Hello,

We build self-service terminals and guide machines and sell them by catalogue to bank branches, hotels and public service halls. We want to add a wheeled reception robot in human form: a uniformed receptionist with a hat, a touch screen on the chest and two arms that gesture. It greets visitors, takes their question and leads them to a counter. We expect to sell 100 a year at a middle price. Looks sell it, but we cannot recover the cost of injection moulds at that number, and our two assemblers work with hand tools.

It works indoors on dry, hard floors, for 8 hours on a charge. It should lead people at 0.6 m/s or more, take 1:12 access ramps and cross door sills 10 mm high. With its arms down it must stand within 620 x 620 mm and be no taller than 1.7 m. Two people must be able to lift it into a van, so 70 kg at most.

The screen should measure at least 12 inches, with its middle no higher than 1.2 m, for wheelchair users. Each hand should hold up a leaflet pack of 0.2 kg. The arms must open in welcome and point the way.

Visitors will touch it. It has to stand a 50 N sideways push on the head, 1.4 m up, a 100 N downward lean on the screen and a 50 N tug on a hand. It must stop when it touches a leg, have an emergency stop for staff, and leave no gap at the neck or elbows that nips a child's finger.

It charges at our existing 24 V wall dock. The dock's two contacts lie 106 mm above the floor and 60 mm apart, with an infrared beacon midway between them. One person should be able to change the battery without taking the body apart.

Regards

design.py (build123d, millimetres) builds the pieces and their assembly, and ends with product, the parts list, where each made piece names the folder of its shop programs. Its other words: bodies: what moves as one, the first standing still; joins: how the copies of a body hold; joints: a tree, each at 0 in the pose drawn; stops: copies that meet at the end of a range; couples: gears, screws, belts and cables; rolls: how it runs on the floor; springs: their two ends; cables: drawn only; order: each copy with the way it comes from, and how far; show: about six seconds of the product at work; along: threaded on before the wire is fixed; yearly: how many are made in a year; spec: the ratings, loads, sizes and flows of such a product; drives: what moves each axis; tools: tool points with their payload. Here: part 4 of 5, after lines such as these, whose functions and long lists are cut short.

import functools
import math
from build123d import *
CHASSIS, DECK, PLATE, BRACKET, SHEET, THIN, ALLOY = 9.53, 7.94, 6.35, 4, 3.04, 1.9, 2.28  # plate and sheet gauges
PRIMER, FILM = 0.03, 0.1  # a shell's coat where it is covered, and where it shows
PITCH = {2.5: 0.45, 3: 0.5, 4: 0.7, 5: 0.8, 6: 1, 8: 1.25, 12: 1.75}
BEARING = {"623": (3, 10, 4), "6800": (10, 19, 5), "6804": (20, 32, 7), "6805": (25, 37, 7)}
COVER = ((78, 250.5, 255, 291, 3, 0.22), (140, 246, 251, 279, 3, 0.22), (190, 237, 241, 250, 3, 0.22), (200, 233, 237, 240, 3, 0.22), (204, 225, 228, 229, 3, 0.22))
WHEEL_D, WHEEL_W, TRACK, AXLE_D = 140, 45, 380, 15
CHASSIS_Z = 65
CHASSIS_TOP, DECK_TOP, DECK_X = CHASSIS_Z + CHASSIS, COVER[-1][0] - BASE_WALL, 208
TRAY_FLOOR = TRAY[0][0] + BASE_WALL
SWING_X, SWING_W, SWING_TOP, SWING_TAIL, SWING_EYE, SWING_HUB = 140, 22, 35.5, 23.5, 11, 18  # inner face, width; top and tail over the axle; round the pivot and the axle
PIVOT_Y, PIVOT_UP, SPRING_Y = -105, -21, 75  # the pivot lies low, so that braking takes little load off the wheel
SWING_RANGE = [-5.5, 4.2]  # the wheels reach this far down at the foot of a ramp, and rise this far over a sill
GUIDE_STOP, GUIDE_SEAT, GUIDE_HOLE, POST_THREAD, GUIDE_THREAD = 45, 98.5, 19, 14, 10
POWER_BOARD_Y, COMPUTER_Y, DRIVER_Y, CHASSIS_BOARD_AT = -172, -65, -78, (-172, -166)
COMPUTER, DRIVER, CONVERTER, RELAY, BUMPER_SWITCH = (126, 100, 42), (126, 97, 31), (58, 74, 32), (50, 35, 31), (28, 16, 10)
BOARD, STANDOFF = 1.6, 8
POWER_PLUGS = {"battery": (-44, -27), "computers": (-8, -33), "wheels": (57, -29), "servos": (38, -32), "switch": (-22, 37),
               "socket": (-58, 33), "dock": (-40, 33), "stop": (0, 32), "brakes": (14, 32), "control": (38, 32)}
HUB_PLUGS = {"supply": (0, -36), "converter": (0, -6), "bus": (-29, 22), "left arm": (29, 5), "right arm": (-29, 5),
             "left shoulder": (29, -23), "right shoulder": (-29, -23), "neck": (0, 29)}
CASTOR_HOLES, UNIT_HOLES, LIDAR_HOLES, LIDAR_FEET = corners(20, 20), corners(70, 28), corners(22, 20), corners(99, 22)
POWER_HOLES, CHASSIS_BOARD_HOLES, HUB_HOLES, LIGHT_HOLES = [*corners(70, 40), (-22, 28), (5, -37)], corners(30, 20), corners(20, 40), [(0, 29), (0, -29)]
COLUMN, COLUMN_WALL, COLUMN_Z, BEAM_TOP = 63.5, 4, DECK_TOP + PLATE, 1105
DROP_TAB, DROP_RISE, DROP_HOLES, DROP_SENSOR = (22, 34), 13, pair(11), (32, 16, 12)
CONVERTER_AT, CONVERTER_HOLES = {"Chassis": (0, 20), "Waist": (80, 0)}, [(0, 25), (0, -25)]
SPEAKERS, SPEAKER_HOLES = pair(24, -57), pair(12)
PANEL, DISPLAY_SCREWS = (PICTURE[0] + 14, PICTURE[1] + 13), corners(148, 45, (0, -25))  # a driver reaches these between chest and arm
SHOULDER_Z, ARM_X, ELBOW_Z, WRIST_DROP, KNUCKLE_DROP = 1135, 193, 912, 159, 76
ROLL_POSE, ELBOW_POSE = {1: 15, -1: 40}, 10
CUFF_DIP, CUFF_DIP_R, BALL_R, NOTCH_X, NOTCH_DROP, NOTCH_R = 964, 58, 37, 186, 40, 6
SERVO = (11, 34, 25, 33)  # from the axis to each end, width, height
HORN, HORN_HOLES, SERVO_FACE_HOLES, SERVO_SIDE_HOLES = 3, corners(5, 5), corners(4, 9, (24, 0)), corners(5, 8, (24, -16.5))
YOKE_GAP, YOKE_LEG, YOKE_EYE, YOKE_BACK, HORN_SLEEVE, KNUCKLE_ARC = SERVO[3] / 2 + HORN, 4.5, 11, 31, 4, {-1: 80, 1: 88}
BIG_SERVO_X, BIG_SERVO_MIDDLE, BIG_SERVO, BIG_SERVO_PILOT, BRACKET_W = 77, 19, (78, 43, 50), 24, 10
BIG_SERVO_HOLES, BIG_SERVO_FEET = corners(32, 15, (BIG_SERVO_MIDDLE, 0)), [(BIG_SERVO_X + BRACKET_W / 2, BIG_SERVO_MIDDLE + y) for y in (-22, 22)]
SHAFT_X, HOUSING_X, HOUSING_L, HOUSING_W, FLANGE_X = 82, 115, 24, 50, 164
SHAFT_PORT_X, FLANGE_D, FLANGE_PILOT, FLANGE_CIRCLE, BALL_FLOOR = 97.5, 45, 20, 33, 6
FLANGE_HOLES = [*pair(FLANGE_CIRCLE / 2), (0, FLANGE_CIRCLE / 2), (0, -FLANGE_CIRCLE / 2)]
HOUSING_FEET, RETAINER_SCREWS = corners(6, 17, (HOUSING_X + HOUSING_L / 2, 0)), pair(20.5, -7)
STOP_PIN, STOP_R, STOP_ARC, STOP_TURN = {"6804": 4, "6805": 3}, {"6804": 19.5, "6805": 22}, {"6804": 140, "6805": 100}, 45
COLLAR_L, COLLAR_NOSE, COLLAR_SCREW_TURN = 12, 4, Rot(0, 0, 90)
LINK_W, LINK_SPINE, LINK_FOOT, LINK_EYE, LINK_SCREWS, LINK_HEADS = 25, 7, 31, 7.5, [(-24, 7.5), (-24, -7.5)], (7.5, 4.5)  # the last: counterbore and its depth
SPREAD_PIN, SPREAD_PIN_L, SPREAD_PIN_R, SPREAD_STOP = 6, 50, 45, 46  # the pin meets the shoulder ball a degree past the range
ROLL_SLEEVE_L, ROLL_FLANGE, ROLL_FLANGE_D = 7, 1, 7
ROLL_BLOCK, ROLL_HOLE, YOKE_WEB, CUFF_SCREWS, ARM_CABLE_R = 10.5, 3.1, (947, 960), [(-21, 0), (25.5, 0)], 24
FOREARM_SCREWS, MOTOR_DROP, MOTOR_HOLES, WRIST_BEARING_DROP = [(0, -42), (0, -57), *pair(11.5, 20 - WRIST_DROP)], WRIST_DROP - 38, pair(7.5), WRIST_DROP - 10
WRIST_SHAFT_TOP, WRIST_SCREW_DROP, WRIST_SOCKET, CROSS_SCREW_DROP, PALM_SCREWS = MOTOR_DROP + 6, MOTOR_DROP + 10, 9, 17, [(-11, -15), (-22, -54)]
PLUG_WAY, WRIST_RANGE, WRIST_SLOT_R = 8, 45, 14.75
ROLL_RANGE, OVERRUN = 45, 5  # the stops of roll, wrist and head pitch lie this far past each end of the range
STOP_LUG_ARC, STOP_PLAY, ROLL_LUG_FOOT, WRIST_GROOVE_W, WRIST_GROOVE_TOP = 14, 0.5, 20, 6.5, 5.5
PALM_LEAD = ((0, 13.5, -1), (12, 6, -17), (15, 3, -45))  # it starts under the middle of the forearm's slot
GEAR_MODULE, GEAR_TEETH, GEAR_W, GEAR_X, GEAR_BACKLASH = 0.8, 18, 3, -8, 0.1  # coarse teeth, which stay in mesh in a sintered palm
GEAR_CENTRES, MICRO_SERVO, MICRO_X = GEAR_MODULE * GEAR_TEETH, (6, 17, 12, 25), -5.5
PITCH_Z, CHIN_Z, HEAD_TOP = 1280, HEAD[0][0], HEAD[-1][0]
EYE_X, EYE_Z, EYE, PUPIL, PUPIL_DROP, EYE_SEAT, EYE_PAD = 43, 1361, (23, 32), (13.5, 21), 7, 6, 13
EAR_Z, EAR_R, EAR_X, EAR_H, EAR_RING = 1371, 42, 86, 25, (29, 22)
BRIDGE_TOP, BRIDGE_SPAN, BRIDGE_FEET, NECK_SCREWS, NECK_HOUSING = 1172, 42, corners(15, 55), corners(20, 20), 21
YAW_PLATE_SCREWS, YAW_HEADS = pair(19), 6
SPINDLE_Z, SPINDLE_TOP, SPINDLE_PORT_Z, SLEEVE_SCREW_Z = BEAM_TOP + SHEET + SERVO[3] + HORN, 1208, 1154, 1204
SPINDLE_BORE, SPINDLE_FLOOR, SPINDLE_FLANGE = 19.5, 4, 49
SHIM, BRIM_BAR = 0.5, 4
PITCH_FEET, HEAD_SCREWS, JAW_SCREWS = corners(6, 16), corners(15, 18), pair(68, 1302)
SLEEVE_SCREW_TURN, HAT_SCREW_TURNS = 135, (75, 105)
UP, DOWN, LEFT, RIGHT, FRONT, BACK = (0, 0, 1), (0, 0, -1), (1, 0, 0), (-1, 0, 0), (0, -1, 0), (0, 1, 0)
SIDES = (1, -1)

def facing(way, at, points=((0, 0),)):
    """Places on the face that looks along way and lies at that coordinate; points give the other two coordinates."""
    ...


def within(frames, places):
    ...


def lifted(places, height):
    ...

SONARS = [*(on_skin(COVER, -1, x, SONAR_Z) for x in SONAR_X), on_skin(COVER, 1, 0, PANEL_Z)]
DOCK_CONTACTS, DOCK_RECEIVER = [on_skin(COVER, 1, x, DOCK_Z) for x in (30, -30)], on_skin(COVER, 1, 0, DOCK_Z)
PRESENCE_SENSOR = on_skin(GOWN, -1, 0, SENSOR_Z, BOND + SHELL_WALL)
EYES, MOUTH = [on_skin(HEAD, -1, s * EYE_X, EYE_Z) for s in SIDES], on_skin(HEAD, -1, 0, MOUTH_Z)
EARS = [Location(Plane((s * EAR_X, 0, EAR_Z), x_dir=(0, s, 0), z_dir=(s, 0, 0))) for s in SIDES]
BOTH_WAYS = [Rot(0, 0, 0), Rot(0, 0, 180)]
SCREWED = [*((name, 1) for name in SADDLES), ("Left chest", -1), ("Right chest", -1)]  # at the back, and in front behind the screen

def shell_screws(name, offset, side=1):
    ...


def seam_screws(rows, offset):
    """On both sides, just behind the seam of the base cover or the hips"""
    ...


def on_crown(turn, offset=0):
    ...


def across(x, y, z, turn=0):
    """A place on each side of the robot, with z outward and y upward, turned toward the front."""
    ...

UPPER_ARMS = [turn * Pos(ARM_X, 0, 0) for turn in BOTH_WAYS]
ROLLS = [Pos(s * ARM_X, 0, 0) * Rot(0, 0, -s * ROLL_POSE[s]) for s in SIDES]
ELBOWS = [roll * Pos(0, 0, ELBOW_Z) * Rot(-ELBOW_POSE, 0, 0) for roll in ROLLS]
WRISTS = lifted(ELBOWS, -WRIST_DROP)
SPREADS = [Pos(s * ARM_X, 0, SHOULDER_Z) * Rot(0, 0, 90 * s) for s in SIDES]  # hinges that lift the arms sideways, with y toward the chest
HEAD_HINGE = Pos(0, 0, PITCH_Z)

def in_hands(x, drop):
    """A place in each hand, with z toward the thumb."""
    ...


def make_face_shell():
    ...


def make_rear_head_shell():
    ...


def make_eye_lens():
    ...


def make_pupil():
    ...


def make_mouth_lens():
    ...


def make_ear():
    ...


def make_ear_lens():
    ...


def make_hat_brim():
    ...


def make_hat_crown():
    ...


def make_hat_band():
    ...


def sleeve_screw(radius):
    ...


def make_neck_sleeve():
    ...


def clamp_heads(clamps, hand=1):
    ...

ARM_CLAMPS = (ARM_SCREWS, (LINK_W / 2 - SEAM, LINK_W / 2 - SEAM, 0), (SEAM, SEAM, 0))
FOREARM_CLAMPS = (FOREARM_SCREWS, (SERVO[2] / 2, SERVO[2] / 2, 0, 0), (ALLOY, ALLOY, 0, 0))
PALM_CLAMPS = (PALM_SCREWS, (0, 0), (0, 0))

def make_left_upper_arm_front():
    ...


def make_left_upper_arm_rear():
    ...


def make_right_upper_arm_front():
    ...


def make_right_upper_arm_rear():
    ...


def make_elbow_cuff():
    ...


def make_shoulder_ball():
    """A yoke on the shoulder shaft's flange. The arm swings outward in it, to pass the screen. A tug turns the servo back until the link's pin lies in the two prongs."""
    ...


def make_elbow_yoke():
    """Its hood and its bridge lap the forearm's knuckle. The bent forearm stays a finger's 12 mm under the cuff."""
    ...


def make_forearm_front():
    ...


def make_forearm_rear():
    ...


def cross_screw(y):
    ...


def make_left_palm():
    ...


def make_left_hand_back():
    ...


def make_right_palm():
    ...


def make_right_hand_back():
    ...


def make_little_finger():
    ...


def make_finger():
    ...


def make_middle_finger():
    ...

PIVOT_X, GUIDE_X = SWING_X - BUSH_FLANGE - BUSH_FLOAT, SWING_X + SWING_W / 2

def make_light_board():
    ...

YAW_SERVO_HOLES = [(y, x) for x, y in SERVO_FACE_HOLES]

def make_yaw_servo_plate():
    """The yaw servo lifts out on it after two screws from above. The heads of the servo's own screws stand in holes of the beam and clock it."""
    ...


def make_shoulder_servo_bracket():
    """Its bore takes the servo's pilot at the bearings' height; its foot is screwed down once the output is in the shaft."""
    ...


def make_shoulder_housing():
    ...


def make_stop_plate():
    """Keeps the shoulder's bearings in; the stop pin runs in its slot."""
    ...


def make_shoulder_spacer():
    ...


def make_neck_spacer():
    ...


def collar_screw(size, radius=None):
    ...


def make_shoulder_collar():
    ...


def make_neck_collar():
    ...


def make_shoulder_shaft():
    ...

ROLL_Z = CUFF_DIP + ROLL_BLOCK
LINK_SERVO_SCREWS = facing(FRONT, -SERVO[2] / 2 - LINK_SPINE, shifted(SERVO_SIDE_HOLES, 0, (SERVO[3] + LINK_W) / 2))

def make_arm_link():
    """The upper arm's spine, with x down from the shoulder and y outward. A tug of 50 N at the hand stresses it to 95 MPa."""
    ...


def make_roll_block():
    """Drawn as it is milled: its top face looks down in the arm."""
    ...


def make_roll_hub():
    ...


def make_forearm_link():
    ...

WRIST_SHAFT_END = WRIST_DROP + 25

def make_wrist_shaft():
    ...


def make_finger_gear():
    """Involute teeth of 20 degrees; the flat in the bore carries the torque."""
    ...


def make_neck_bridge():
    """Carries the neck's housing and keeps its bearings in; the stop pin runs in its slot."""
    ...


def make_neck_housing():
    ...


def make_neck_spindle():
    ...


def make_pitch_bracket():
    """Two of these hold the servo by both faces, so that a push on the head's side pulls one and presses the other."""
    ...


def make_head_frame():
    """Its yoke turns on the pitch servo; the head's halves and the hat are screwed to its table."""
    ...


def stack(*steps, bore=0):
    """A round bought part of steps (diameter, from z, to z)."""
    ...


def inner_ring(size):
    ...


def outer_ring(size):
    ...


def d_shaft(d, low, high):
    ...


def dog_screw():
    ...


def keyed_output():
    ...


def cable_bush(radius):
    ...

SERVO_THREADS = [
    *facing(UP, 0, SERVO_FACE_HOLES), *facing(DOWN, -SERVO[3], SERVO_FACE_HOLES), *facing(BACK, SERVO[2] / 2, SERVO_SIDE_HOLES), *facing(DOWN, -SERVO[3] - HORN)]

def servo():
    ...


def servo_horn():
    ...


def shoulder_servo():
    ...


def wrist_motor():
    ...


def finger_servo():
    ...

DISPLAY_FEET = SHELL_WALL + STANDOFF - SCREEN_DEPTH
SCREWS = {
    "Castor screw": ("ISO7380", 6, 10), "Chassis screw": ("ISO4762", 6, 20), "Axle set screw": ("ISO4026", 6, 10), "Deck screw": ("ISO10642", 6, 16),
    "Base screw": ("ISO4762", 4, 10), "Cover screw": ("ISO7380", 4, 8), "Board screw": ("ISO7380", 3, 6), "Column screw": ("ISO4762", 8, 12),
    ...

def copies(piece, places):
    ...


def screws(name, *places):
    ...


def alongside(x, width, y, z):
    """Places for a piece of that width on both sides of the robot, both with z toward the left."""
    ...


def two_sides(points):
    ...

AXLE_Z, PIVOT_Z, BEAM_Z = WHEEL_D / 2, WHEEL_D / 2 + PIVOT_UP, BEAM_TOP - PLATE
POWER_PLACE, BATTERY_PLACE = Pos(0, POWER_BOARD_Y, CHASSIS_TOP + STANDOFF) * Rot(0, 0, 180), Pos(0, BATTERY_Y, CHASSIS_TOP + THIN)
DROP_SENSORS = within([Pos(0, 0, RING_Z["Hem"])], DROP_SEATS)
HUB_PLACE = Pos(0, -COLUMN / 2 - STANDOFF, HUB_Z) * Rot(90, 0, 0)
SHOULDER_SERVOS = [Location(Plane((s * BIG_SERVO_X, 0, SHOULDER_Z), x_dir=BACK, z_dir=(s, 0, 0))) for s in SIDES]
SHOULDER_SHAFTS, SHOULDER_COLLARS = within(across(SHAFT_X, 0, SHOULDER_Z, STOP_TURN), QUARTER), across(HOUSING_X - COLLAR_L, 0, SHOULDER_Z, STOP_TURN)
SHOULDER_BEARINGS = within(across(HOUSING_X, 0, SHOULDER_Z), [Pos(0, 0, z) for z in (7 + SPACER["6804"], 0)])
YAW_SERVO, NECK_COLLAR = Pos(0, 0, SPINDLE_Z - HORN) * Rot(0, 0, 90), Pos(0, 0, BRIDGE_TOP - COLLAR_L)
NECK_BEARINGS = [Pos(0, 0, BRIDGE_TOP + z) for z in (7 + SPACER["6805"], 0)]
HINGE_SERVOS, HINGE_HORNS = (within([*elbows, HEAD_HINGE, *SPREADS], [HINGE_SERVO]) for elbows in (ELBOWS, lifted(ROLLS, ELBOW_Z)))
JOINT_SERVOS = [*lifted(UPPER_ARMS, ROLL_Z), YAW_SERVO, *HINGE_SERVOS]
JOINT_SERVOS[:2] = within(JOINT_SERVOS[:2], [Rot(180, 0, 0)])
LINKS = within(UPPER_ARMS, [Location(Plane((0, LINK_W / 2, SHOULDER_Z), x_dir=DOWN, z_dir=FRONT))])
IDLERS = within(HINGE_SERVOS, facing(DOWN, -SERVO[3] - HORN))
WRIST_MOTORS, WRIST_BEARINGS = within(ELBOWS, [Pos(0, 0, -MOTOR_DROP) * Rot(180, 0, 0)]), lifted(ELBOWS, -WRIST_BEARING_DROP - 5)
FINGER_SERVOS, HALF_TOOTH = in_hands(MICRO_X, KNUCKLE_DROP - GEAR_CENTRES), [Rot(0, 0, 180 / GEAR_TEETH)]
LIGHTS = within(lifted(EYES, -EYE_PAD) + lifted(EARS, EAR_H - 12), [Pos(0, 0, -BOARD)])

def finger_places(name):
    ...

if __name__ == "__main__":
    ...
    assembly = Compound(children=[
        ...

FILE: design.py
        *copies(make_shoulder_housing(), within(across(HOUSING_X + HOUSING_L, 0, SHOULDER_Z), [Rot(0, 180, 0)])),  # Shoulder housing
        *screws("Housing screw", facing(DOWN, BEAM_Z, two_sides(HOUSING_FEET))),  # Housing screw
        *copies(outer_ring("6804"), SHOULDER_BEARINGS),  # Shoulder bearing outer
        *copies(inner_ring("6804"), SHOULDER_BEARINGS),  # Shoulder bearing inner
        *copies(make_shoulder_spacer(), across(HOUSING_X + 7, 0, SHOULDER_Z)),  # Shoulder spacer
        *copies(make_stop_plate(), across(HOUSING_X - SHEET, 0, SHOULDER_Z)),  # Stop plate
        *screws("Sunk screw", *(within([plate], facing(DOWN, 0, RETAINER_SCREWS)) + within([arm], facing(DOWN, CUFF_DIP - 3, CUFF_SCREWS))
                                for plate, arm in zip(across(HOUSING_X - SHEET, 0, SHOULDER_Z), UPPER_ARMS))),  # Sunk screw
        *copies(make_shoulder_shaft(), SHOULDER_SHAFTS),  # Shoulder shaft
        *copies(cable_bush(BEARING["6804"][0] / 2), within(SHOULDER_SHAFTS, facing(LEFT, 0, [(0, SHAFT_PORT_X - SHAFT_X)]))),  # Shoulder cable bush
        *copies(make_shoulder_collar(), SHOULDER_COLLARS),  # Shoulder collar
        *copies(stack((STOP_PIN["6804"], 0, 10)), within(SHOULDER_COLLARS, [Pos(0, STOP_R["6804"], 1.5)])),  # Stop pin
        NECK_COLLAR * Pos(0, STOP_R["6805"], 1.5) * stack((STOP_PIN["6805"], 0, 10)),  # Neck stop pin-1
        *copies(dog_screw(), within(SHOULDER_COLLARS, collar_screw("6804", 16)) + within([NECK_COLLAR], collar_screw("6805", 18.5))),  # Set screw
        *copies(make_shoulder_servo_bracket(), alongside(BIG_SERVO_X, BRACKET_W, 0, SHOULDER_Z)),  # Shoulder servo bracket
        *screws("Servo bracket screw", facing(DOWN, BEAM_Z, two_sides(BIG_SERVO_FEET))),  # Servo bracket screw
        *copies(shoulder_servo(), SHOULDER_SERVOS),  # Shoulder servo
        *copies(keyed_output(), lifted(SHOULDER_SHAFTS, BIG_SERVO_X - SHAFT_X)),  # Shoulder servo output
        *screws("Shoulder servo screw", within(SHOULDER_SERVOS, facing(UP, BRACKET_W, BIG_SERVO_HOLES))),  # Shoulder servo screw
        *copies(make_shoulder_ball(), SPREADS),  # Shoulder ball
        *copies(make_arm_link(), LINKS),  # Arm link
        *copies(stack((SPREAD_PIN, 0, SPREAD_PIN_L)), within(LINKS, [Pos(SPREAD_PIN_R, 0, (LINK_W - SPREAD_PIN_L) / 2)])),  # Spread stop pin
        *screws("Spread servo screw", within(LINKS, LINK_SERVO_SCREWS)),  # Spread servo screw
        *screws("Flange screw", within(SHOULDER_SHAFTS, facing(UP, FLANGE_X + BALL_FLOOR - SHAFT_X, FLANGE_HOLES))),  # Flange screw
        *copies(make_roll_block(), JOINT_SERVOS[:2]),  # Roll block
        *screws("Link screw", within(UPPER_ARMS, facing(DOWN, CUFF_DIP + LINK_HEADS[1], LINK_SCREWS))),  # Link screw
        *copies(outer_ring("6804"), lifted(UPPER_ARMS, CUFF_DIP)),  # Roll bearing outer
        *copies(inner_ring("6804"), lifted(ROLLS, CUFF_DIP)),  # Roll bearing inner
        *copies(servo(), JOINT_SERVOS),  # Joint servo
        *copies(servo_horn(), within(ROLLS, [Pos(0, 0, ROLL_Z) * Rot(180, 0, 0)]) + [YAW_SERVO, *HINGE_HORNS]),  # Servo horn
        *screws("Roll servo screw", within(UPPER_ARMS, facing(DOWN, CUFF_DIP + 3.5, SERVO_FACE_HOLES))),  # Roll servo screw
        *copies(make_roll_hub(), lifted(ROLLS, YOKE_WEB[1] - 2)),  # Roll hub
        *copies(stack((24, 0, SHIM), bore=17), lifted(ROLLS, ROLL_Z - HORN - SHIM)),  # Roll shim
        *screws("Roll hub screw", within(ROLLS, facing(DOWN, YOKE_WEB[1] - ROLL_SLEEVE_L - ROLL_FLANGE, HORN_HOLES))),  # Roll hub screw
        *copies(stack((HORN_SLEEVE, 0, YOKE_LEG), bore=2.8), within(HINGE_HORNS, facing(UP, HORN, HORN_HOLES))),  # Horn sleeve
        *copies(stack((ROLL_FLANGE_D, -ROLL_FLANGE, 0), (HORN_SLEEVE, 0, ROLL_SLEEVE_L), bore=2.8), within(ROLLS, facing(UP, YOKE_WEB[1] - ROLL_SLEEVE_L, HORN_HOLES))),  # Flanged sleeve
        *copies(make_elbow_cuff(), UPPER_ARMS),  # Elbow cuff
        *copies(make_elbow_yoke(), ROLLS),  # Elbow yoke
        *screws("Horn screw", within(HINGE_HORNS, facing(UP, HORN + YOKE_LEG, HORN_HOLES)), facing(UP, SPINDLE_Z + SPINDLE_FLOOR, HORN_HOLES)),  # Horn screw
        *copies(outer_ring("623"), IDLERS),  # Idler bearing outer
        *copies(inner_ring("623"), IDLERS),  # Idler bearing inner
        *screws("Idler screw", lifted(IDLERS, BEARING["623"][2])),  # Idler screw
        *copies(make_forearm_link(), ELBOWS),  # Forearm link
        *screws("Arm screw", within(HINGE_SERVOS[:2], facing(BACK, SERVO[2] / 2 + ALLOY, SERVO_SIDE_HOLES))),  # Arm screw
        *copies(wrist_motor(), WRIST_MOTORS),  # Wrist motor
        *copies(d_shaft(4, -5.9, 13), WRIST_MOTORS),  # Wrist motor output
        *screws("Wrist motor screw", within(WRIST_MOTORS, facing(UP, ALLOY, MOTOR_HOLES))),  # Wrist motor screw
        *copies(make_wrist_shaft(), lifted(ELBOWS, -WRIST_SHAFT_END)),  # Wrist shaft
        *screws("Wrist set screw", within(ELBOWS, facing(FRONT, -5.5, [(0, -WRIST_SCREW_DROP)]))),  # Wrist set screw
        *copies(outer_ring("6800"), WRIST_BEARINGS),  # Wrist bearing outer
        *copies(inner_ring("6800"), WRIST_BEARINGS),  # Wrist bearing inner
        make_left_upper_arm_front(),  # Left upper arm front-1
        make_left_upper_arm_rear(),  # Left upper arm rear-1
        make_right_upper_arm_front(),  # Right upper arm front-1
        make_right_upper_arm_rear(),  # Right upper arm rear-1
        *copies(make_forearm_front(), ELBOWS),  # Forearm front
        *copies(make_forearm_rear(), ELBOWS),  # Forearm rear
        WRISTS[0] * make_left_palm(),  # Left palm-1
        WRISTS[0] * make_left_hand_back(),  # Left hand back-1
        WRISTS[1] * make_right_palm(),  # Right palm-1
        WRISTS[1] * make_right_hand_back(),  # Right hand back-1
        *screws("Arm shell screw", *(clamp_heads(ARM_CLAMPS, s) + within([elbow], clamp_heads(FOREARM_CLAMPS)) + within([wrist], clamp_heads(PALM_CLAMPS, s))
                                     for s, elbow, wrist in zip(SIDES, ELBOWS, WRISTS))),  # Arm shell screw
        *screws("Cross screw", within(WRISTS, cross_screw(8))),  # Cross screw
        *copies(finger_servo(), FINGER_SERVOS),  # Finger servo
        *copies(d_shaft(4, -4.5, 4.9), within(FINGER_SERVOS, HALF_TOOTH)),  # Finger servo output
        *copies(make_finger_gear(), in_hands(GEAR_X - GEAR_W / 2, KNUCKLE_DROP) + within(in_hands(GEAR_X - GEAR_W / 2, KNUCKLE_DROP - GEAR_CENTRES), HALF_TOOTH)),  # Finger gear
        *copies(d_shaft(4, -25, 25), in_hands(GEAR_X, KNUCKLE_DROP)),  # Knuckle shaft
        *copies(make_little_finger(), finger_places("Little finger")),  # Little finger
        *copies(make_finger(), finger_places("Finger")),  # Finger
        *copies(make_middle_finger(), finger_places("Middle finger")),  # Middle finger
        Pos(0, 0, BEAM_TOP) * make_yaw_servo_plate(),  # Yaw servo plate-1
        *screws("Yaw servo screw", facing(DOWN, BEAM_TOP, YAW_SERVO_HOLES)),  # Yaw servo screw
        *screws("Yaw plate screw", facing(UP, BEAM_TOP + SHEET, YAW_PLATE_SCREWS)),  # Yaw plate screw
        *copies(stack((8, 0, SHIM), bore=4.1), facing(UP, BEAM_TOP, BRIDGE_FEET)),  # Bridge shim
        Pos(0, 0, BEAM_TOP + SHIM) * make_neck_bridge(),  # Neck bridge-1
        *screws("Bridge screw", facing(UP, BEAM_TOP + SHIM + SHEET, BRIDGE_FEET)),  # Bridge screw
        Pos(0, 0, BRIDGE_TOP + NECK_HOUSING) * Rot(180, 0, 0) * make_neck_housing(),  # Neck housing-1
        *screws("Neck housing screw", facing(DOWN, BRIDGE_TOP - SHEET, NECK_SCREWS)),  # Neck housing screw
        *copies(outer_ring("6805"), NECK_BEARINGS),  # Neck bearing outer
        *copies(inner_ring("6805"), NECK_BEARINGS),  # Neck bearing inner
        Pos(0, 0, BRIDGE_TOP + 7) * make_neck_spacer(),  # Neck spacer-1
        Pos(0, 0, SPINDLE_Z) * make_neck_spindle(),  # Neck spindle-1
        facing(FRONT, 0, [(0, SPINDLE_PORT_Z)])[0] * cable_bush(BEARING["6805"][0] / 2),  # Neck cable bush-1
        NECK_COLLAR * make_neck_collar(),  # Neck collar-1
        *copies(make_pitch_bracket(), lifted(BOTH_WAYS, SPINDLE_TOP)),  # Pitch bracket
        *screws("Neck screw", facing(UP, SPINDLE_TOP + SHEET, PITCH_FEET),
                within(HINGE_SERVOS[2:3], facing(DOWN, -SERVO[3] - SHEET, SERVO_FACE_HOLES) + facing(UP, SHEET, SERVO_FACE_HOLES))),  # Neck screw
        make_neck_sleeve(),  # Neck sleeve-1
        *screws("Sleeve screw", sleeve_screw(28)),  # Sleeve screw
        HEAD_HINGE * make_head_frame(),  # Head frame-1
        make_face_shell(),  # Face shell-1
        make_rear_head_shell(),  # Rear head shell-1
        *copies(make_eye_lens(), lifted(EYES, -EYE_SEAT)),  # Eye lens
        *copies(make_pupil(), within(EYES, [Pos(0, -PUPIL_DROP, 3 - EYE_SEAT)])),  # Pupil
        MOUTH * Pos(0, 0, -3.6) * make_mouth_lens(),  # Mouth lens-1
        *copies(make_ear(), EARS),  # Ear
        *copies(make_ear_lens(), lifted(EARS, EAR_H - 2)),  # Ear lens
        *copies(make_light_board(), LIGHTS),  # Light board
        *screws("Light board screw", within(LIGHTS, facing(DOWN, 0, LIGHT_HOLES))),  # Light board screw
        make_hat_brim(),  # Hat brim-1
        make_hat_crown(),  # Hat crown-1
        make_hat_band(),  # Hat band-1
        on_crown(270) * stack((14.3, -8, 1.5), (22, -16, -8)),  # Hat camera-1
        *screws("Head screw", facing(BACK, 4, JAW_SCREWS), facing(UP, HEAD_TOP + BRIM_BAR, HEAD_SCREWS), [on_crown(turn, FILM) for turn in HAT_SCREW_TURNS]),  # Head screw
    ])


# ================================================================ product
WHITE, PURPLE, COATED, ANODISED = "#f1f4f8 paint", "#33205e paint", "dark grey paint", "anodised aluminium"
MADE = {
    ("ABS", WHITE): ["Base cover", "Rear base cover", "Skirt", "Hip shell", "Rear hip shell", "Waist shell", "Front chest shell", "Rear chest shell", "Screen housing", "Face shell", "Rear head shell", "Hat band"],
    ("ABS", PURPLE): ["Bumper tray", "Front waist band", "Rear waist band", "Hat crown", "Hat brim"], ("PA12", PURPLE): ["V trim", "Chest trim"],
    ("PA12", WHITE): [
        "Left upper arm front", "Left upper arm rear", "Right upper arm front", "Right upper arm rear", "Forearm front", "Forearm rear", "Left palm", "Left hand back",
        "Right palm", "Right hand back", "Little finger", "Finger", "Middle finger", "Shoulder ball", "Elbow yoke", "Neck sleeve", "Ear"],
    ("PA12", "#1f1440 paint"): ["Elbow cuff"],
    ("PA12", "light grey plastic"): [
        "Hem saddle", "Rear hem saddle", "Knee saddle", "Waist saddle", "Left chest saddle", "Right chest saddle", "Left cover lug", "Right cover lug", "Seam strip", "Head frame"],
    ("acrylic", "#f1f4f8 plastic"): ["Screen bezel"], ("acrylic", "#b5ecf0 plastic"): ["Eye lens"], ("acrylic", "black plastic"): ["Pupil"],
    ("acrylic", "#a56aa6 plastic"): ["Mouth lens"], ("acrylic", "#b9c6fa plastic"): ["Ear lens"],
    ("mild steel S235", COATED): ["Chassis plate", "Deck", "Column", "Column foot", "Column cap", "Battery tray", "Battery strap", "Shoulder beam", "Screen bracket"],
    ("mild steel S235", "zinc steel"): ["Stop plate", "Neck bridge", "Pitch bracket", "Yaw servo plate", "Screen backing plate"],
    ("aluminium 5052-H32", ANODISED): ["Lidar bracket", "Hem plate", "Knee plate", "Waist plate", "Board plate", "Forearm link"],
    ("aluminium 6061-T6", "aluminium"): [
        "Swing arm", "Pivot block", "Pivot cheek", "Deck post", "Shoulder housing", "Shoulder servo bracket", "Shoulder spacer", "Shoulder collar",
        "Arm link", "Roll block", "Roll hub", "Neck housing", "Neck spacer", "Neck collar"],
    ("aluminium 7075-T6", "aluminium"): ["Shoulder shaft", "Neck spindle", "Wrist shaft"],
    ("free-cutting steel 11SMnPb30", "zinc steel"): ["Spring guide"], ("spring steel", "blackened steel"): ["Wheel spring"],
    ("brass C360", "brass"): ["Finger gear"], ("brass C360", "nickel"): ["Dock contact"],
    ("foam", "black rubber"): ["Battery pad", "Display gasket"], ("FR4", "green plastic"): ["Power board", "Servo hub board", "Light board"]}


def tapped(d, depth, places, pitch=None):
    return [{"male": False, "d": d, "pitch": pitch or PITCH[d], "from": list(p.position), "to": list((p * Pos(0, 0, -depth)).position)} for p in places]


def male(d, start, end, pitch=None):
    return [{"male": True, "d": d, "pitch": pitch or PITCH[d], "from": [0, 0, start], "to": [0, 0, end]}]


def unit(name, material, finish, grams, threads=()):
    return {"bought": name, "material": material, "finish": finish, "grams": grams, **({"threads": threads} if threads else {})}


STEEL, ALUMINIUM, BRASS, BLACK = "steel C45", "aluminium 6061-T6", "brass C360", "black plastic"
HUB_MOTOR = "5.5 inch brushless hub motor 24 V 100 W, 5 N m rated, 10 N m peak, with Hall sensors, 1024 line encoder and tyre"
CASTOR = "swivel castor 50 mm with plate, 40 kg"
SHOULDER_SERVO = "geared bus servo 24 V 300:1, 6 N m rated, 12 N m peak, with absolute encoder and keyed 12 mm output"
JOINT_SERVO = "geared bus servo 12 V 345:1, 2 N m rated, 4.5 N m peak, with absolute encoder"
WRIST_MOTOR = "planetary bus servo 20 mm 12 V 250:1, 0.5 N m rated, 1 N m peak, with absolute encoder"
FINGER_SERVO = "micro bus servo 12 V, 0.2 N m rated, 0.4 N m peak, with potentiometer"
BARE = ("Cover screw", "Shell screw", "Screen screw", "Display screw", "Board screw", "Plate screw", "Lug screw")  # kinds used on or near ABS or PC, which thread lock cracks; the others are bought coated
BOUGHT = {
    **{name: {"bought": f"TAPPING {d}x{length}" if standard == "TAPPING" else f"{standard} M{d}x{length}" + " thread lock" * (name not in BARE)}
       for name, (standard, d, length) in SCREWS.items()},
    **{f"{name} bearing {ring}": {"bought": f"BEARING {size}"} for ring in ("outer", "inner")
       for name, size in (("Shoulder", 6804), ("Roll", 6804), ("Neck", 6805), ("Wrist", 6800), ("Idler", 623))},
    "Axle nut": {"bought": "ISO4035 M12 thread lock"}, "Contact nut": {"bought": "ISO4032 M6"}, "Insert": {"bought": "INSERT M4x6"}, "Stop pin": {"bought": "ISO2338 4x10"},
    "Contact washer": unit("large washer ISO 7093 6.4 x 18 x 1.6", STEEL, "zinc steel", 2.8), "Ring terminal": unit("crimp ring terminal DIN 46234 6-1, tinned", "copper", "nickel", 0.7),
    "Contact pin": {"bought": "ISO2338 3x6"}, "Spread stop pin": {"bought": "ISO2338 6x50"},
    "Spring washer": {"bought": "DIN137 M6"}, "Axle washer": {"bought": "ISO7089 M12"}, "Neck stop pin": {"bought": "ISO2338 3x10"}, "Clinch nut": {"bought": "CLINCH M4"},
    "Bridge shim": unit("shim washer DIN 988 4 x 8 x 0.5", STEEL, "steel", 0.15),  # picked from 0.2 to 0.8, so that the spindle just meets the yaw servo's horn
    "Roll shim": unit("shim washer DIN 988 17 x 24 x 0.5", STEEL, "steel", 0.9),  # picked from 0.3 to 0.7, so that the hub just meets the roll servo's horn
    "Horn sleeve": unit("knurled compression limiter 2.8 x 4 x 4.5", BRASS, "brass", 0.25),
    "Flanged sleeve": unit("knurled compression limiter 2.8 x 4 x 7 with a 7 x 1 head", BRASS, "brass", 0.65),
    "Set screw": unit("dog point set screw ISO 4028 M4 x 8, thread lock", STEEL, "blackened steel", 0.5, male(4, 0, -6)),
    **dict.fromkeys(("Shoulder cable bush", "Neck cable bush"), unit("nylon cable bush 9.7 x 10.9 x 4.5", "PA6", BLACK, 0.1)),
    "Chassis grommet": unit("rubber grommet 16 x 20 x 9.5", "rubber", "black rubber", 2),
    "Transducer sleeve": unit("silicone decoupling sleeve 15.6 x 22 x 8", "silicone", "#eef1f4 rubber", 1.6),
    "Column grommet": unit("rubber grommet 21 x 25 x 4", "rubber", "black rubber", 2), "Beam grommet": unit("rubber grommet 16 x 20 x 6.35", "rubber", "black rubber", 2),
    "Standoff": unit("hexagon spacer M3 x 8, male and female", BRASS, "brass", 1.6, male(3, 0, -5) + tapped(3, 7, facing(UP, STANDOFF))),
    "Tray mount": unit("rubber buffer 15 x 30, M4 male and female, 45 Shore A", "rubber", "black rubber", 10, male(4, 0, -8) + tapped(4, 7, facing(UP, CHASSIS_Z - TRAY_FLOOR))),
    "Pivot bolt": unit("shoulder screw ISO 7379 10 x 50, M8, thread lock", STEEL, "blackened steel", 30, male(8, 0, -13)),
    "Pivot bush": unit("flanged plain bush 10 x 12 x 25", "sintered bronze", "bronze", 8),
    "Castor plate": unit(CASTOR, STEEL, "zinc steel", 80), "Castor fork": unit(CASTOR, STEEL, "zinc steel", 60), "Castor wheel": unit(CASTOR, "PA6", "grey plastic", 50),
    "Hub motor stator": unit(HUB_MOTOR, STEEL, "steel", 1400, male(12, 1, -10)), "Hub motor rotor": unit(HUB_MOTOR, ALUMINIUM, "aluminium", 900),
    "Tyre": unit(HUB_MOTOR, "rubber", "black rubber", 280),
    "Battery": unit("lithium battery pack 24 V 30 Ah with protection board and thermistor", "ABS", "#2458a6 plastic", 6000),
    "Wheel driver": unit("two-channel hub motor driver 24 V 2 x 15 A, CAN", ALUMINIUM, "black paint", 430),
    "Chassis controller": unit("chassis controller module 24 V 2 W, with CAN, USB, sensor inputs and inertial sensor", "FR4", "blue plastic", 30),
    "Navigation computer": unit("fanless navigation computer 12 V 15 W", ALUMINIUM, "black paint", 700),
    "Brake relay": unit("flange-mounted relay, coil 24 V 1.7 W, two changeover contacts 30 A", "PA6", BLACK, 85),
    "Bumper switch": unit("plunger microswitch 24 V 1 A, normally closed, 3 mm overtravel", "PA6", BLACK, 9),
    "Dock receiver": unit("infrared docking beacon receiver 5 V", "PC", BLACK, 5),
    "Interaction computer": unit("Android computer module 12 V 10 W, 4 GB, with heat sink, WLAN and amplifier", "FR4", "blue plastic", 160),
    "Converter": unit("DC-DC converter 24 V to 12 V 20 A", ALUMINIUM, "aluminium", 260, tapped(4, 8, facing(DOWN, 0, CONVERTER_HOLES))),
    "Lidar": unit("single-plane lidar 905 nm 20 m, 5 V 2 W", "PC", BLACK, 190, tapped(3, 8, facing(DOWN, 0, LIDAR_HOLES))),
    "Ultrasonic sensor": unit("ultrasonic sensor 5 V, two closed transducers", "ABS", "#dfe3e6 plastic", 18),
    "Drop sensor": unit("infrared time-of-flight distance sensor 5 V, 2 degree beam, 250 Hz", "ABS", BLACK, 6, tapped(3, 6, facing(UP, 0, DROP_HOLES))),
    "Presence sensor": unit("infrared presence sensor 5 V", "ABS", "white plastic", 5),
    "Loudspeaker": unit("boxed loudspeaker 4 ohm 5 W", "ABS", BLACK, 85, tapped(4, 8, facing(DOWN, 0, SPEAKER_HOLES))),
    "Main switch": unit("latching main switch 19 mm, 24 V 5 A", "stainless steel 304", "steel", 25, male(19, 0, -12, 1)),
    "Switch nut": unit("panel nut M19 x 1", BRASS, "nickel", 3, tapped(19, 3, facing(UP, 3), 1)),
    "Charge socket": unit("keyed charging socket GX16, 29.4 V 5 A", "zinc", "nickel", 12, male(16, 0, -10, 1)),
    "Socket nut": unit("panel nut M16 x 1", BRASS, "nickel", 3, tapped(16, 3, facing(UP, 3), 1)),
    "Emergency stop button": unit("emergency stop button 22 mm, latching, two NC contacts, 24 V 3 A", "PA6", "red plastic", 35, male(22, 0, -14, 1)),
    "Stop button nut": unit("panel nut M22 x 1", "PA6", BLACK, 2, tapped(22, 4, facing(UP, 4), 1)),
    "Touch display": unit("14 inch touch display 1920 x 1080, 12 V 7 W", "glass", "#9dbde6 plastic", 620, tapped(3, 6, facing(DOWN, DISPLAY_FEET, DISPLAY_SCREWS))),
    "Depth camera": unit("depth camera module, USB, 5 V 2 W", "PC", BLACK, 35),
    "Microphone array": unit("four-microphone array module, USB, 5 V", "FR4", "green plastic", 10),
    "Hat camera": unit("camera module 2 megapixel, USB, 5 V", "PC", BLACK, 8),
    "Shoulder servo": unit(SHOULDER_SERVO, ALUMINIUM, "black paint", 470, tapped(4, 9, facing(UP, 0, BIG_SERVO_HOLES))),
    "Shoulder servo output": unit(SHOULDER_SERVO, STEEL, "steel", 10),
    "Joint servo": unit(JOINT_SERVO, ALUMINIUM, "black paint", 72, tapped(3, 6.5, SERVO_THREADS)),
    "Servo horn": unit(JOINT_SERVO, ALUMINIUM, "black paint", 5, tapped(2.5, 6.5, facing(UP, HORN, HORN_HOLES))),
    "Wrist motor": unit(WRIST_MOTOR, STEEL, "steel", 70, tapped(2.5, 5, facing(UP, 0, MOTOR_HOLES))), "Wrist motor output": unit(WRIST_MOTOR, STEEL, "steel", 2),
    "Finger servo": unit(FINGER_SERVO, ALUMINIUM, "black paint", 20), "Finger servo output": unit(FINGER_SERVO, STEEL, "steel", 1),
    "Knuckle shaft": unit("ground D shaft 4 x 50", "stainless steel 304", "steel", 5)}


def each(name, last, first=1):
    return [f"{name}-{k}" for k in range(first, last + 1)]


def share(name, k, count):
    """The kth set of count copies."""
    return each(name, k * count, (k - 1) * count + 1)


def rings(name, k):
    return [f"{name} bearing outer-{k}", f"{name} bearing inner-{k}"]


def way_in(place, way=UP):
    return list((place * Pos(way)).position - place.position)


def hinge(name, on, place, axis, travel=None, **more):
    return {"name": name, "type": "hinge", "on": on, "moves": more.pop("moves", name), "at": list(place.position), "axis": way_in(place, axis), **({"range": travel} if travel else {}), **more}


def put(names, way=UP, travel=30):
    return {"put": [names] if isinstance(names, str) else names, "from": list(way), "travel": travel}


def group(name, first, steps, way, travel):
    return [{"group": name, "steps": [{"put": put(first)["put"]}, *steps]}, put("@" + name, way, travel)]


def lead(d, *legs, finish="black rubber"):
    """A cable through corners, which are rounded to three and a half diameters. A leg is a body and its corners."""
    points = [(name, Vector(p)) for name, *some in legs for p in some]
    stops = [(*points[0], points[1][1] - points[0][1])]
    for (_, a), (name, b), (_, c) in zip(points, points[1:], points[2:]):
        reach = min(max(3.5 * d * math.tan(math.radians((b - a).get_angle(c - b) / 2)), 1), 0.49 * (b - a).length * (1 + (a == points[0][1])), 0.49 * (c - b).length * (1 + (c == points[-1][1])))
        stops += [(name, b + (a - b).normalized() * reach, b - a), (name, b + (c - b).normalized() * reach, c - b)]
    stops.append((*points[-1], points[-1][1] - points[-2][1]))
    return {"d": d, "finish": finish, "through": [[name, list(p), list(way.normalized())] for name, p, way in stops]}


def fixed(d, *points, **more):
    return lead(d, ("frame", *points), **more)


def seen(place, *points):
    return [tuple((place * Pos(p)).position) for p in points]


def power_plug(name, z, shift=0):
    """A socket of the power board, and the corner straight above it."""
    return seen(Pos(shift, 0, 0) * POWER_PLACE, (*POWER_PLUGS[name], BOARD), (*POWER_PLUGS[name], z - POWER_PLACE.position.Z))


def hub_plug(name, out=20):
    return seen(HUB_PLACE, (*HUB_PLUGS[name], BOARD), (*HUB_PLUGS[name], out))


def computer_plug(s, y, z):
    """From height z down to a socket in one end of the navigation computer."""
    x, low = s * COMPUTER[0] / 2, CHASSIS_TOP + 22
    return [(x + 20 * s, y, z), (x + 20 * s, y, low), (x, y, low)]


def controller_plug(x, row, z):
    return [(CHASSIS_BOARD_AT[0] + x, CHASSIS_BOARD_AT[1] + 18 * row, height) for height in (CHASSIS_TOP + STANDOFF + BOARD + 8, z)]

def wheel_side(k, s, side):
    swing, wheel, out = f"{side} swing arm", f"{side} wheel", (s, 0, 0)
    relay_top = CHASSIS_TOP + RELAY[2]
    motor = [f"Hub motor stator-{k}", f"Hub motor rotor-{k}", f"Tyre-{k}"]
    return {
        "bodies": {swing: [f"{name}-{k}" for name in ("Swing arm", "Pivot bush", "Hub motor stator", "Axle washer", "Axle nut", "Axle set screw")], wheel: motor[1:]},
        "joins": [[f"Pivot bush-{k}", f"Swing arm-{k}", "press"]],
        "joints": [hinge(swing, "frame", Pos(s * GUIDE_X, PIVOT_Y, PIVOT_Z), LEFT, SWING_RANGE), hinge(wheel, swing, Pos(s * TRACK / 2, 0, AXLE_Z), LEFT)],
        "stops": [{"joint": swing, "at": at, "between": [f"Swing arm-{k}", other]} for at, other in zip(SWING_RANGE, ("Chassis plate-1", f"Spring guide-{k}"))],
        "springs": [{"copy": f"Wheel spring-{k}", "from": ["frame", [s * GUIDE_X, SPRING_Y, CHASSIS_TOP + GUIDE_SEAT]], "to": [swing, [s * GUIDE_X, SPRING_Y, AXLE_Z + SWING_TOP]]}],
        "drives": [{"joint": wheel, "by": motor[:2], "rated": 5, "peak": 10, "speed": 570}],
        "cables": [
            lead(6.5, (swing, (s * 130, 0, AXLE_Z)), ("frame", (s * 107, 0, AXLE_Z), (s * 107, 0, 134), (s * 76, 42, 134), (s * 76, 42, relay_top))),
            fixed(6.5, (s * 76, 10, relay_top), (s * 76, 10, 135), (s * 88, -22, 176), (s * 88, -80, 176), (s * DRIVER[0] / 2, -80, 176)),
            fixed(3, *power_plug("brakes", 122, 1.6 * s), (s * 1.6 - 13, -110, 122), (s * 58, -10, 122), (s * 58, 24, 122), (s * 58, 24, relay_top))],
        "order": [
            *group(f"{side} wheel unit", f"Swing arm-{k}", [
                put(f"Pivot bush-{k}", (-s, 0, 0)), put(motor, out, 40), put(f"Axle washer-{k}", (-s, 0, 0)), put(f"Axle nut-{k}", (-s, 0, 0)), put(f"Axle set screw-{k}", DOWN),
                put(f"Pivot block-{k}", (-s, 0, 0)), put(f"Pivot cheek-{k}", out), put(f"Pivot bolt-{k}", out, 70)], out, 160),
            put(share("Chassis screw", k, 4)), put(f"Wheel spring-{k}"), put(f"Spring guide-{k}", UP, 100), put(f"Guide screw-{k}", DOWN)]}


def arm_side(k, s, side):
    own, title, out, inward = lambda *names: [f"{name}-{k}" for name in names], side.title(), (s, 0, 0), (-s, 0, 0)
    ball, upper, yoke, forearm, hand, fingers, pinion = (f"{side} {name}" for name in ("shoulder ball", "upper arm", "elbow yoke", "forearm", "hand", "fingers", "finger pinion"))
    spread, elbow, wrist, spread_servo = SPREADS[k - 1], ELBOWS[k - 1], WRISTS[k - 1], [f"Joint servo-{6 + k}", f"Servo horn-{6 + k}"]
    link, palm, back, skins = f"Arm link-{k}", f"{title} palm-1", f"{title} hand back-1", [f"{title} upper arm front-1", f"{title} upper arm rear-1"]
    clamp_screws, sunk = share("Arm shell screw", k, 9), share("Sunk screw", k, 4)
    elbow_servo, gears, digits = [f"Joint servo-{3 + k}", f"Servo horn-{3 + k}"], [f"Finger gear-{k}", f"Finger gear-{2 + k}"], [f"Finger-{2 * k - 1}", *own("Little finger", "Middle finger"), f"Finger-{2 * k}"]
    thumbward, down, front, rear = way_in(elbow, out), way_in(elbow, DOWN), way_in(elbow, FRONT), way_in(elbow, BACK)
    mirror_x = lambda *points: [(s * x, y, z) for x, y, z in points]
    ball_sleeves, elbow_sleeves, roll_sleeves = share("Horn sleeve", 3 + k, 4), share("Horn sleeve", k, 4), share("Flanged sleeve", k, 4)
    port = SHOULDER_SHAFTS[k - 1] * Pos(0, 0, SHAFT_PORT_X - SHAFT_X)
    return {
        "bodies": {
            ball: [*own("Shoulder ball", "Shoulder shaft", "Shoulder cable bush", "Shoulder collar", "Shoulder servo output", "Stop pin", "Set screw"), *ball_sleeves, f"Idler bearing outer-{3 + k}",
                   spread_servo[1], *share("Shoulder bearing inner", k, 2), *share("Flange screw", k, 4), *share("Horn screw", 3 + k, 4)],
            upper: [link, *skins, spread_servo[0], f"Idler bearing inner-{3 + k}", f"Idler screw-{3 + k}", *own("Roll block", "Roll bearing outer", "Joint servo", "Elbow cuff", "Spread stop pin"),
                    *share("Link screw", k, 2), *share("Roll servo screw", k, 4), *sunk[2:], *share("Spread servo screw", k, 4), *clamp_screws[:3]],
            yoke: [*own("Elbow yoke", "Roll hub", "Roll shim", "Roll bearing inner", "Servo horn", "Idler bearing outer"), elbow_servo[1], *elbow_sleeves, *roll_sleeves,
                   *share("Roll hub screw", k, 4), *share("Horn screw", k, 4)],
            forearm: [*own("Forearm link", "Forearm front", "Forearm rear", "Idler bearing inner", "Idler screw", "Wrist motor", "Wrist bearing outer"), elbow_servo[0],
                      *share("Arm screw", k, 4), *share("Wrist motor screw", k, 2), *clamp_screws[3:7]],
            hand: [palm, back, *own("Wrist shaft", "Wrist motor output", "Wrist set screw", "Wrist bearing inner", "Finger servo", "Cross screw"), *clamp_screws[7:]],
            fingers: [*own("Knuckle shaft"), gears[0], *digits], pinion: [*own("Finger servo output"), gears[1]]},
        "joins": [
            *([f"Shoulder bearing {ring}-{n}", f"Shoulder {name}-{k}", "press"] for n in (2 * k - 1, 2 * k) for ring, name in (("outer", "housing"), ("inner", "shaft"))),
            [*own("Shoulder cable bush", "Shoulder shaft"), "glue"], *([name, *own("Shoulder ball"), "press"] for name in ball_sleeves),
            *([name, *own("Elbow yoke"), "press"] for name in elbow_sleeves + roll_sleeves),
            [*own("Spread stop pin"), link, "press"], [*own("Stop pin", "Shoulder collar"), "press"], [*own("Roll bearing outer", "Roll block"), "press"], [*own("Roll bearing inner", "Roll hub"), "press"],
            [*own("Idler bearing outer", "Elbow yoke"), "glue"], [f"Idler bearing outer-{3 + k}", *own("Shoulder ball"), "glue"], [*own("Wrist bearing inner", "Wrist shaft"), "press"],
            *([name, *own("Knuckle shaft"), "glue"] for name in (gears[0], *digits)), [gears[1], *own("Finger servo output"), "glue"]],
        "joints": [  # "after" is the controller's rule, to clear screen and hip, and no mechanical lock; the shoulder's stop pin lies 5 degrees past each end
            hinge(f"{side} shoulder", "frame", Pos(s * (HOUSING_X + 10), 0, SHOULDER_Z), RIGHT, [-20, 110], moves=ball, after={f"{side} arm spread": 20}),
            hinge(f"{side} arm spread", ball, spread, RIGHT, [0, 45], moves=upper),
            hinge(f"{side} arm roll", upper, Pos(s * ARM_X, 0, CUFF_DIP + 3), (0, 0, -s), [-ROLL_RANGE - ROLL_POSE[s], ROLL_RANGE - ROLL_POSE[s]], moves=yoke),
            hinge(f"{side} elbow", yoke, elbow, RIGHT, [-ELBOW_POSE, 90 - ELBOW_POSE], moves=forearm, after={f"{side} arm spread": 20}),
            hinge(f"{side} wrist", forearm, WRIST_BEARINGS[k - 1], (0, 0, -s), [-WRIST_RANGE, WRIST_RANGE], moves=hand),
            hinge(fingers, hand, wrist * Pos(s * GEAR_X, 0, -KNUCKLE_DROP), RIGHT, [0, 70]),  # four stiff fingers curl as one, and the thumb is fixed
            hinge(pinion, hand, wrist * Pos(s * MICRO_X, 0, GEAR_CENTRES - KNUCKLE_DROP), RIGHT)],
        "couples": [{"follows": pinion, "drive": fingers, "ratio": -1, "between": gears[::-1]}],
        "drives": [
            {"joint": f"{side} shoulder", "by": own("Shoulder servo", "Shoulder servo output"), "rated": 6, "peak": 12, "speed": 45},
            {"joint": f"{side} arm spread", "by": spread_servo, "rated": 2, "peak": 4.5, "speed": 45},
            {"joint": f"{side} arm roll", "by": own("Joint servo", "Servo horn"), "rated": 2, "peak": 4.5, "speed": 60},
            {"joint": f"{side} elbow", "by": elbow_servo, "rated": 2, "peak": 4.5, "speed": 60},
            {"joint": f"{side} wrist", "by": own("Wrist motor", "Wrist motor output"), "rated": 0.5, "peak": 1, "speed": 60},
            {"joint": fingers, "by": own("Finger servo", "Finger servo output"), "rated": 0.2, "peak": 0.4, "speed": 70}],
        "tools": [{"on": palm, "at": list((wrist * Pos(0, -12, -50)).position), "payload_kg": 0.2}],
        "cables": [
            fixed(5, *hub_plug(f"{side} shoulder"), *mirror_x((62, -58, 985), (76, -40, 1040), (90, -35, 1075), (90, -35, 1112), (80, -46, SHOULDER_Z), (50, -46, SHOULDER_Z), (50, -20, SHOULDER_Z))),
            lead(4, ("frame", *hub_plug(f"{side} arm"), *mirror_x((74, -58, 1012), (98, -34, 1070), (98, -34, 1112), (92, -58, 1135), (58, -56, 1160), (58, -22, 1178), (96.5, -12, 1180))),
                 (ball, *seen(port, (27, 0, -1), (-1, 0, -1)), *seen(spread, (0, 17.5, 0), (0, 17.5, 26))), (upper, *seen(spread, (0, -8, 26), (0, -8, SERVO[0])))),
            lead(4, (upper, *seen(spread, (0, -9.5, -SERVO[1]), (0, -10, -44), (0, -21, -62), (0, -21, ROLL_Z + SERVO[3] - SHOULDER_Z)))),
            lead(4, (upper, *mirror_x((200, -2, ROLL_Z + SERVO[3]), (200, -2, 1026), (ARM_X, 25, 1026), (ARM_X, 25, 995))),  # its loop in the forearm pays out 30 mm as the elbow bends
                 (yoke, *seen(ROLLS[k - 1], (0, 25, 976), (0, 25, ELBOW_Z + 10))),
                 (forearm, *seen(elbow, (0, 20, -4), (8, 21, -34), (20, 14, -62), (16, 14, -96), (14, -14, -96), (13, -8, -55), (13, -8, -SERVO[1])))),
            lead(3.2, (forearm, *seen(elbow, (7, 0, -SERVO[1]), (7, 0, 55 - MOTOR_DROP)))),
            lead(3.2, (forearm, *seen(elbow, (-12, 4, -SERVO[1]), (-12, 4, -42), (-18, 8, -56), (-15, 18, -72), (0, 18, -95), (0, 17.5, -MOTOR_DROP - 6), (0, WRIST_SLOT_R, 8 - WRIST_BEARING_DROP))),
                 (hand, *seen(wrist, *mirror_x((-1.5, WRIST_SLOT_R - 0.5, 1), *PALM_LEAD[1:]))))],
        # The shaft is pressed into the first bearing while a tube in the open seat backs its inner ring. The second follows under a sleeve that bears on both
        # its rings, with the shaft's flange and the housing on a stepped anvil. The neck's spindle goes in the same way.
        "shoulder": [
            *group(f"{side} shoulder bearing", f"Shoulder housing-{k}", [
                put(rings("Shoulder", 2 * k - 1), inward), put(own("Shoulder shaft"), out, 70), put(own("Shoulder spacer"), inward, 60), put(rings("Shoulder", 2 * k), inward, 50),
                put(own("Stop plate"), inward, 40), put(sunk[:2], inward), *group(f"{side} pinned collar", own("Shoulder collar"), [put(own("Stop pin"), out)], inward, 40),
                put(own("Set screw"), way_in(SHOULDER_COLLARS[k - 1] * COLLAR_SCREW_TURN, FRONT)), put(own("Shoulder cable bush"), way_in(port, LEFT))], UP, 30),
            put(share("Housing screw", k, 4), DOWN),
            *group(f"{side} shoulder drive", own("Shoulder servo bracket"), [
                put(own("Shoulder servo", "Shoulder servo output"), inward, 60), put(share("Shoulder servo screw", k, 4), out)], inward, 14),
            put(share("Servo bracket screw", k, 2), DOWN)],
        "order": [
            *group(f"{side} sleeved ball", own("Shoulder ball"), [put(ball_sleeves, way_in(spread, LEFT))], out, 30), put(share("Flange screw", k, 4), out, 50),
            *group(f"{side} arm", f"Roll block-{k}", [
                put(rings("Roll", k), DOWN), put(own("Roll hub"), DOWN), put(own("Roll shim")), put(own("Joint servo", "Servo horn")), put(share("Roll servo screw", k, 4), DOWN),
                *group(f"{side} pinned link", link, [put(own("Spread stop pin"), FRONT, 50)], inward, 40), put(share("Link screw", k, 2), DOWN),
                put(spread_servo, out), put(share("Spread servo screw", k, 4), inward),
                put(own("Elbow cuff"), DOWN), put(sunk[2:], DOWN),
                *group(f"{side} sleeved yoke", own("Elbow yoke"), [put(roll_sleeves, DOWN, 70), put(elbow_sleeves, way_in(elbow, LEFT))], DOWN, 30), put(share("Roll hub screw", k, 4), DOWN, 60),
                *group(f"{side} forearm unit", f"Forearm link-{k}", [
                    put(own("Wrist motor", "Wrist motor output"), way_in(elbow), 150), put(share("Wrist motor screw", k, 2), down), put(elbow_servo, front), put(share("Arm screw", k, 4), rear),
                    *group(f"{side} wrist spindle", own("Wrist shaft"), [put(rings("Wrist", k), down, 40)], down, 30), put(own("Wrist set screw"), front),
                    put(own("Forearm front"), front, 50), put(own("Forearm rear"), rear), put(clamp_screws[3:7], rear, 45)], DOWN, 40),
                put(share("Horn screw", k, 4), way_in(elbow, LEFT)), put(rings("Idler", k), way_in(elbow, RIGHT)), put(own("Idler screw"), way_in(elbow, RIGHT)),
                {"group": f"{side} open hand", "steps": [{"put": [palm]}, *group(f"{side} finger row", f"Knuckle shaft-{k}", [
                    put(gears[0], thumbward), *(put(name, way_in(elbow, way)) for name, way in zip(digits, (inward, inward, out, out))),
                    *group(f"{side} finger drive", own("Finger servo", "Finger servo output"), [put(gears[1], way_in(elbow, inward))], way_in(elbow), 30)], rear, 30)]},
                {"put": [f"@{side} open hand"], "path": [way_in(elbow, (0, 0, -WRIST_GROOVE_TOP)), way_in(elbow, (0, -30, 0))]},  # it comes in low, and its lug rises into the groove
                put(back, rear), put(clamp_screws[7:] + own("Cross screw"), rear)], out, 40),
            put(share("Horn screw", 3 + k, 4), way_in(spread, LEFT)), put(rings("Idler", 3 + k), way_in(spread, RIGHT)), put(f"Idler screw-{3 + k}", way_in(spread, RIGHT)),
            put(skins[0], FRONT, 70), put(skins[1], BACK, 50), put(clamp_screws[:3], BACK, 50)]}


WHEEL_SIDES, ARMS = ([side(1, 1, "left"), side(2, -1, "right")] for side in (wheel_side, arm_side))


def gathered(word, parts=(*WHEEL_SIDES, *ARMS)):
    return [item for part in parts for item in part.get(word, [])]


def inserts(name, side=1):
    first = 2 * SCREWED.index((name, side)) + 1
    return [put(f"Insert-{first + n}", way_in(place)) for n, place in enumerate(shell_screws(name, 0, side))]


def closing_screws(*names, side=1):
    return [put(step["put"][0].replace("Insert", "Shell screw"), step["from"]) for name in names for step in inserts(name, side)]


def ring_steps(k, name, saddles, fittings, travel):
    tabs = share("Plate screw", k, 4)
    return [*group(f"{name.lower()} ring", f"{name} plate-1", [put(saddles), put(share("Saddle screw", k, 4), DOWN), *inserts(name), *fittings], UP, travel),
            put(tabs[:2], LEFT), put(tabs[2:], BACK)]


def seam_steps(name, rows, which=range(4)):
    """The inserts or the screws behind the seams of the hips or the base cover."""
    return [put(f"{name}-{2 * len(SCREWED) + 4 * (rows is COVER) + n + 1}", way_in(seam_screws(rows, 0)[n])) for n in which]


def tongue_steps(rows, names):
    return [step for k, (name, way) in enumerate(zip(names, (RIGHT, LEFT))) for step in group(f"{name} with inserts", name, seam_steps("Insert", rows, (2 * k, 2 * k + 1)), way, 40)]


def sonar_steps(*numbers):
    return [put(names, way_in(SONARS[k - 1], way)) for k in numbers for names, way in ((share("Transducer sleeve", k, 2), UP), (f"Ultrasonic sensor-{k}", DOWN))]


def contact_steps(k):
    outside, inside = (way_in(DOCK_CONTACTS[k - 1], way) for way in (UP, DOWN))
    return [*group(f"pinned contact {k}", f"Dock contact-{k}", [put(f"Contact pin-{k}", inside)], outside, 30),
            *(put(name, inside) for name in (f"Contact washer-{k}", f"Contact nut-{k}", f"Ring terminal-{k}", f"Spring washer-{k}", f"Contact nut-{2 + k}"))]


def cover_steps(side, cover, fittings):
    """A half of the base cover slides in under the skirt and drops onto the deck."""
    name = "rear cover" if side > 0 else "front cover"
    return [{"group": name, "steps": [{"put": [cover]}, *fittings]}, {"put": ["@" + name], "path": [[0, 0, 9], [0, 320 * side, 0]]}]


def light_steps(k):
    return [put(f"Light board-{k}", way_in(LIGHTS[k - 1], DOWN)), put(share("Light board screw", k, 2), way_in(LIGHTS[k - 1], DOWN))]


# Service
#   Battery: rear base cover, its plug and the strap's two screws; it slides out backward.
#   Fuses, power board, lidar, chassis controller, wheel driver, navigation computer: both base covers. Drop sensors: chest and bodice, and the skirt slides up the column.
#   Interaction computer: rear chest shell. Display: its four screws. Servo hub: screen housing and front chest shell.
#   Shoulder servo: both chest shells and its bracket's two screws; it slides 14 inward. Pitch servo: hat and head. Yaw servo: these, the chest shells, the neck unit and its plate's two screws.
ORDER = [
    {"put": ["Chassis plate-1"]},
    *(put([f"Castor {part}-{k}" for part in ("plate", "fork", "wheel")], DOWN) for k in range(1, 5)), put(each("Castor screw", 16), DOWN, 85),
    *gathered("order", WHEEL_SIDES),
    put(each("Bumper switch", 6), DOWN), put(each("Switch screw", 12), DOWN), put("Chassis grommet-1"),
    put(["Battery tray-1", "Navigation computer-1", "Converter-1", *each("Brake relay", 2)]), put(each("Base screw", 2) + each("Base screw", 12, 5)), put(each("Converter screw", 2), DOWN),
    put(each("Standoff", 10)), put(["Power board-1", "Chassis controller-1"]), put(each("Board screw", 10)),
    *group("lidar unit", "Lidar bracket-1", [put("Lidar-1"), put(each("Board screw", 22, 19), DOWN)], UP, 60), put(each("Base screw", 20, 17)),
    put(each("Deck post", 4)), put(each("Chassis screw", 12, 9), DOWN),
    *group("deck unit", "Deck-1", [put("Wheel driver-1", DOWN), put(each("Base screw", 16, 13), DOWN)], UP, 70), put(each("Deck screw", 4)),
    put(each("Tray mount", 4), DOWN), put("Bumper tray-1", DOWN, 100), put(each("Cover screw", 4), DOWN),
    *group("welded column", "Column foot-1", [put("Column-1"), put("Column cap-1")], UP, 30), put(each("Column screw", 4)),
    *ring_steps(1, "Hem", ["Hem saddle-1", "Rear hem saddle-1"], [
        step for k, place in enumerate(DROP_SENSORS, 1) for step in (put(f"Drop sensor-{k}", way_in(place, DOWN)), put(share("Board screw", 11 + k, 2), way_in(place)))], 900),
    *ring_steps(2, "Knee", each("Knee saddle", 2), [], 680),
    put("Column grommet-1", FRONT, 15), put("Column grommet-3", BACK, 15), put("Skirt-1", UP, 880), *closing_screws("Hem", "Knee"),
    *(step for k, (way, turn) in enumerate(zip((FRONT, BACK), BOTH_WAYS), 1) for step in (put(f"V trim-{k}", way, 110), put(f"Presence sensor-{k}", way_in(turn * PRESENCE_SENSOR)))),
    *ring_steps(3, "Waist", each("Waist saddle", 2), [put(["Converter-2", *each("Loudspeaker", 2)]), put(each("Plate screw", 18, 13), DOWN)], 320),
    put("Column grommet-2", FRONT), put("Column grommet-4", BACK), put(each("Standoff", 14, 11), FRONT), put("Servo hub board-1", FRONT), put(each("Board screw", 14, 11), FRONT),
    put("Board plate-1", BACK), put(each("Plate screw", 20, 19), BACK), put(each("Standoff", 18, 15), BACK), put("Interaction computer-1", BACK), put(each("Board screw", 18, 15), BACK),
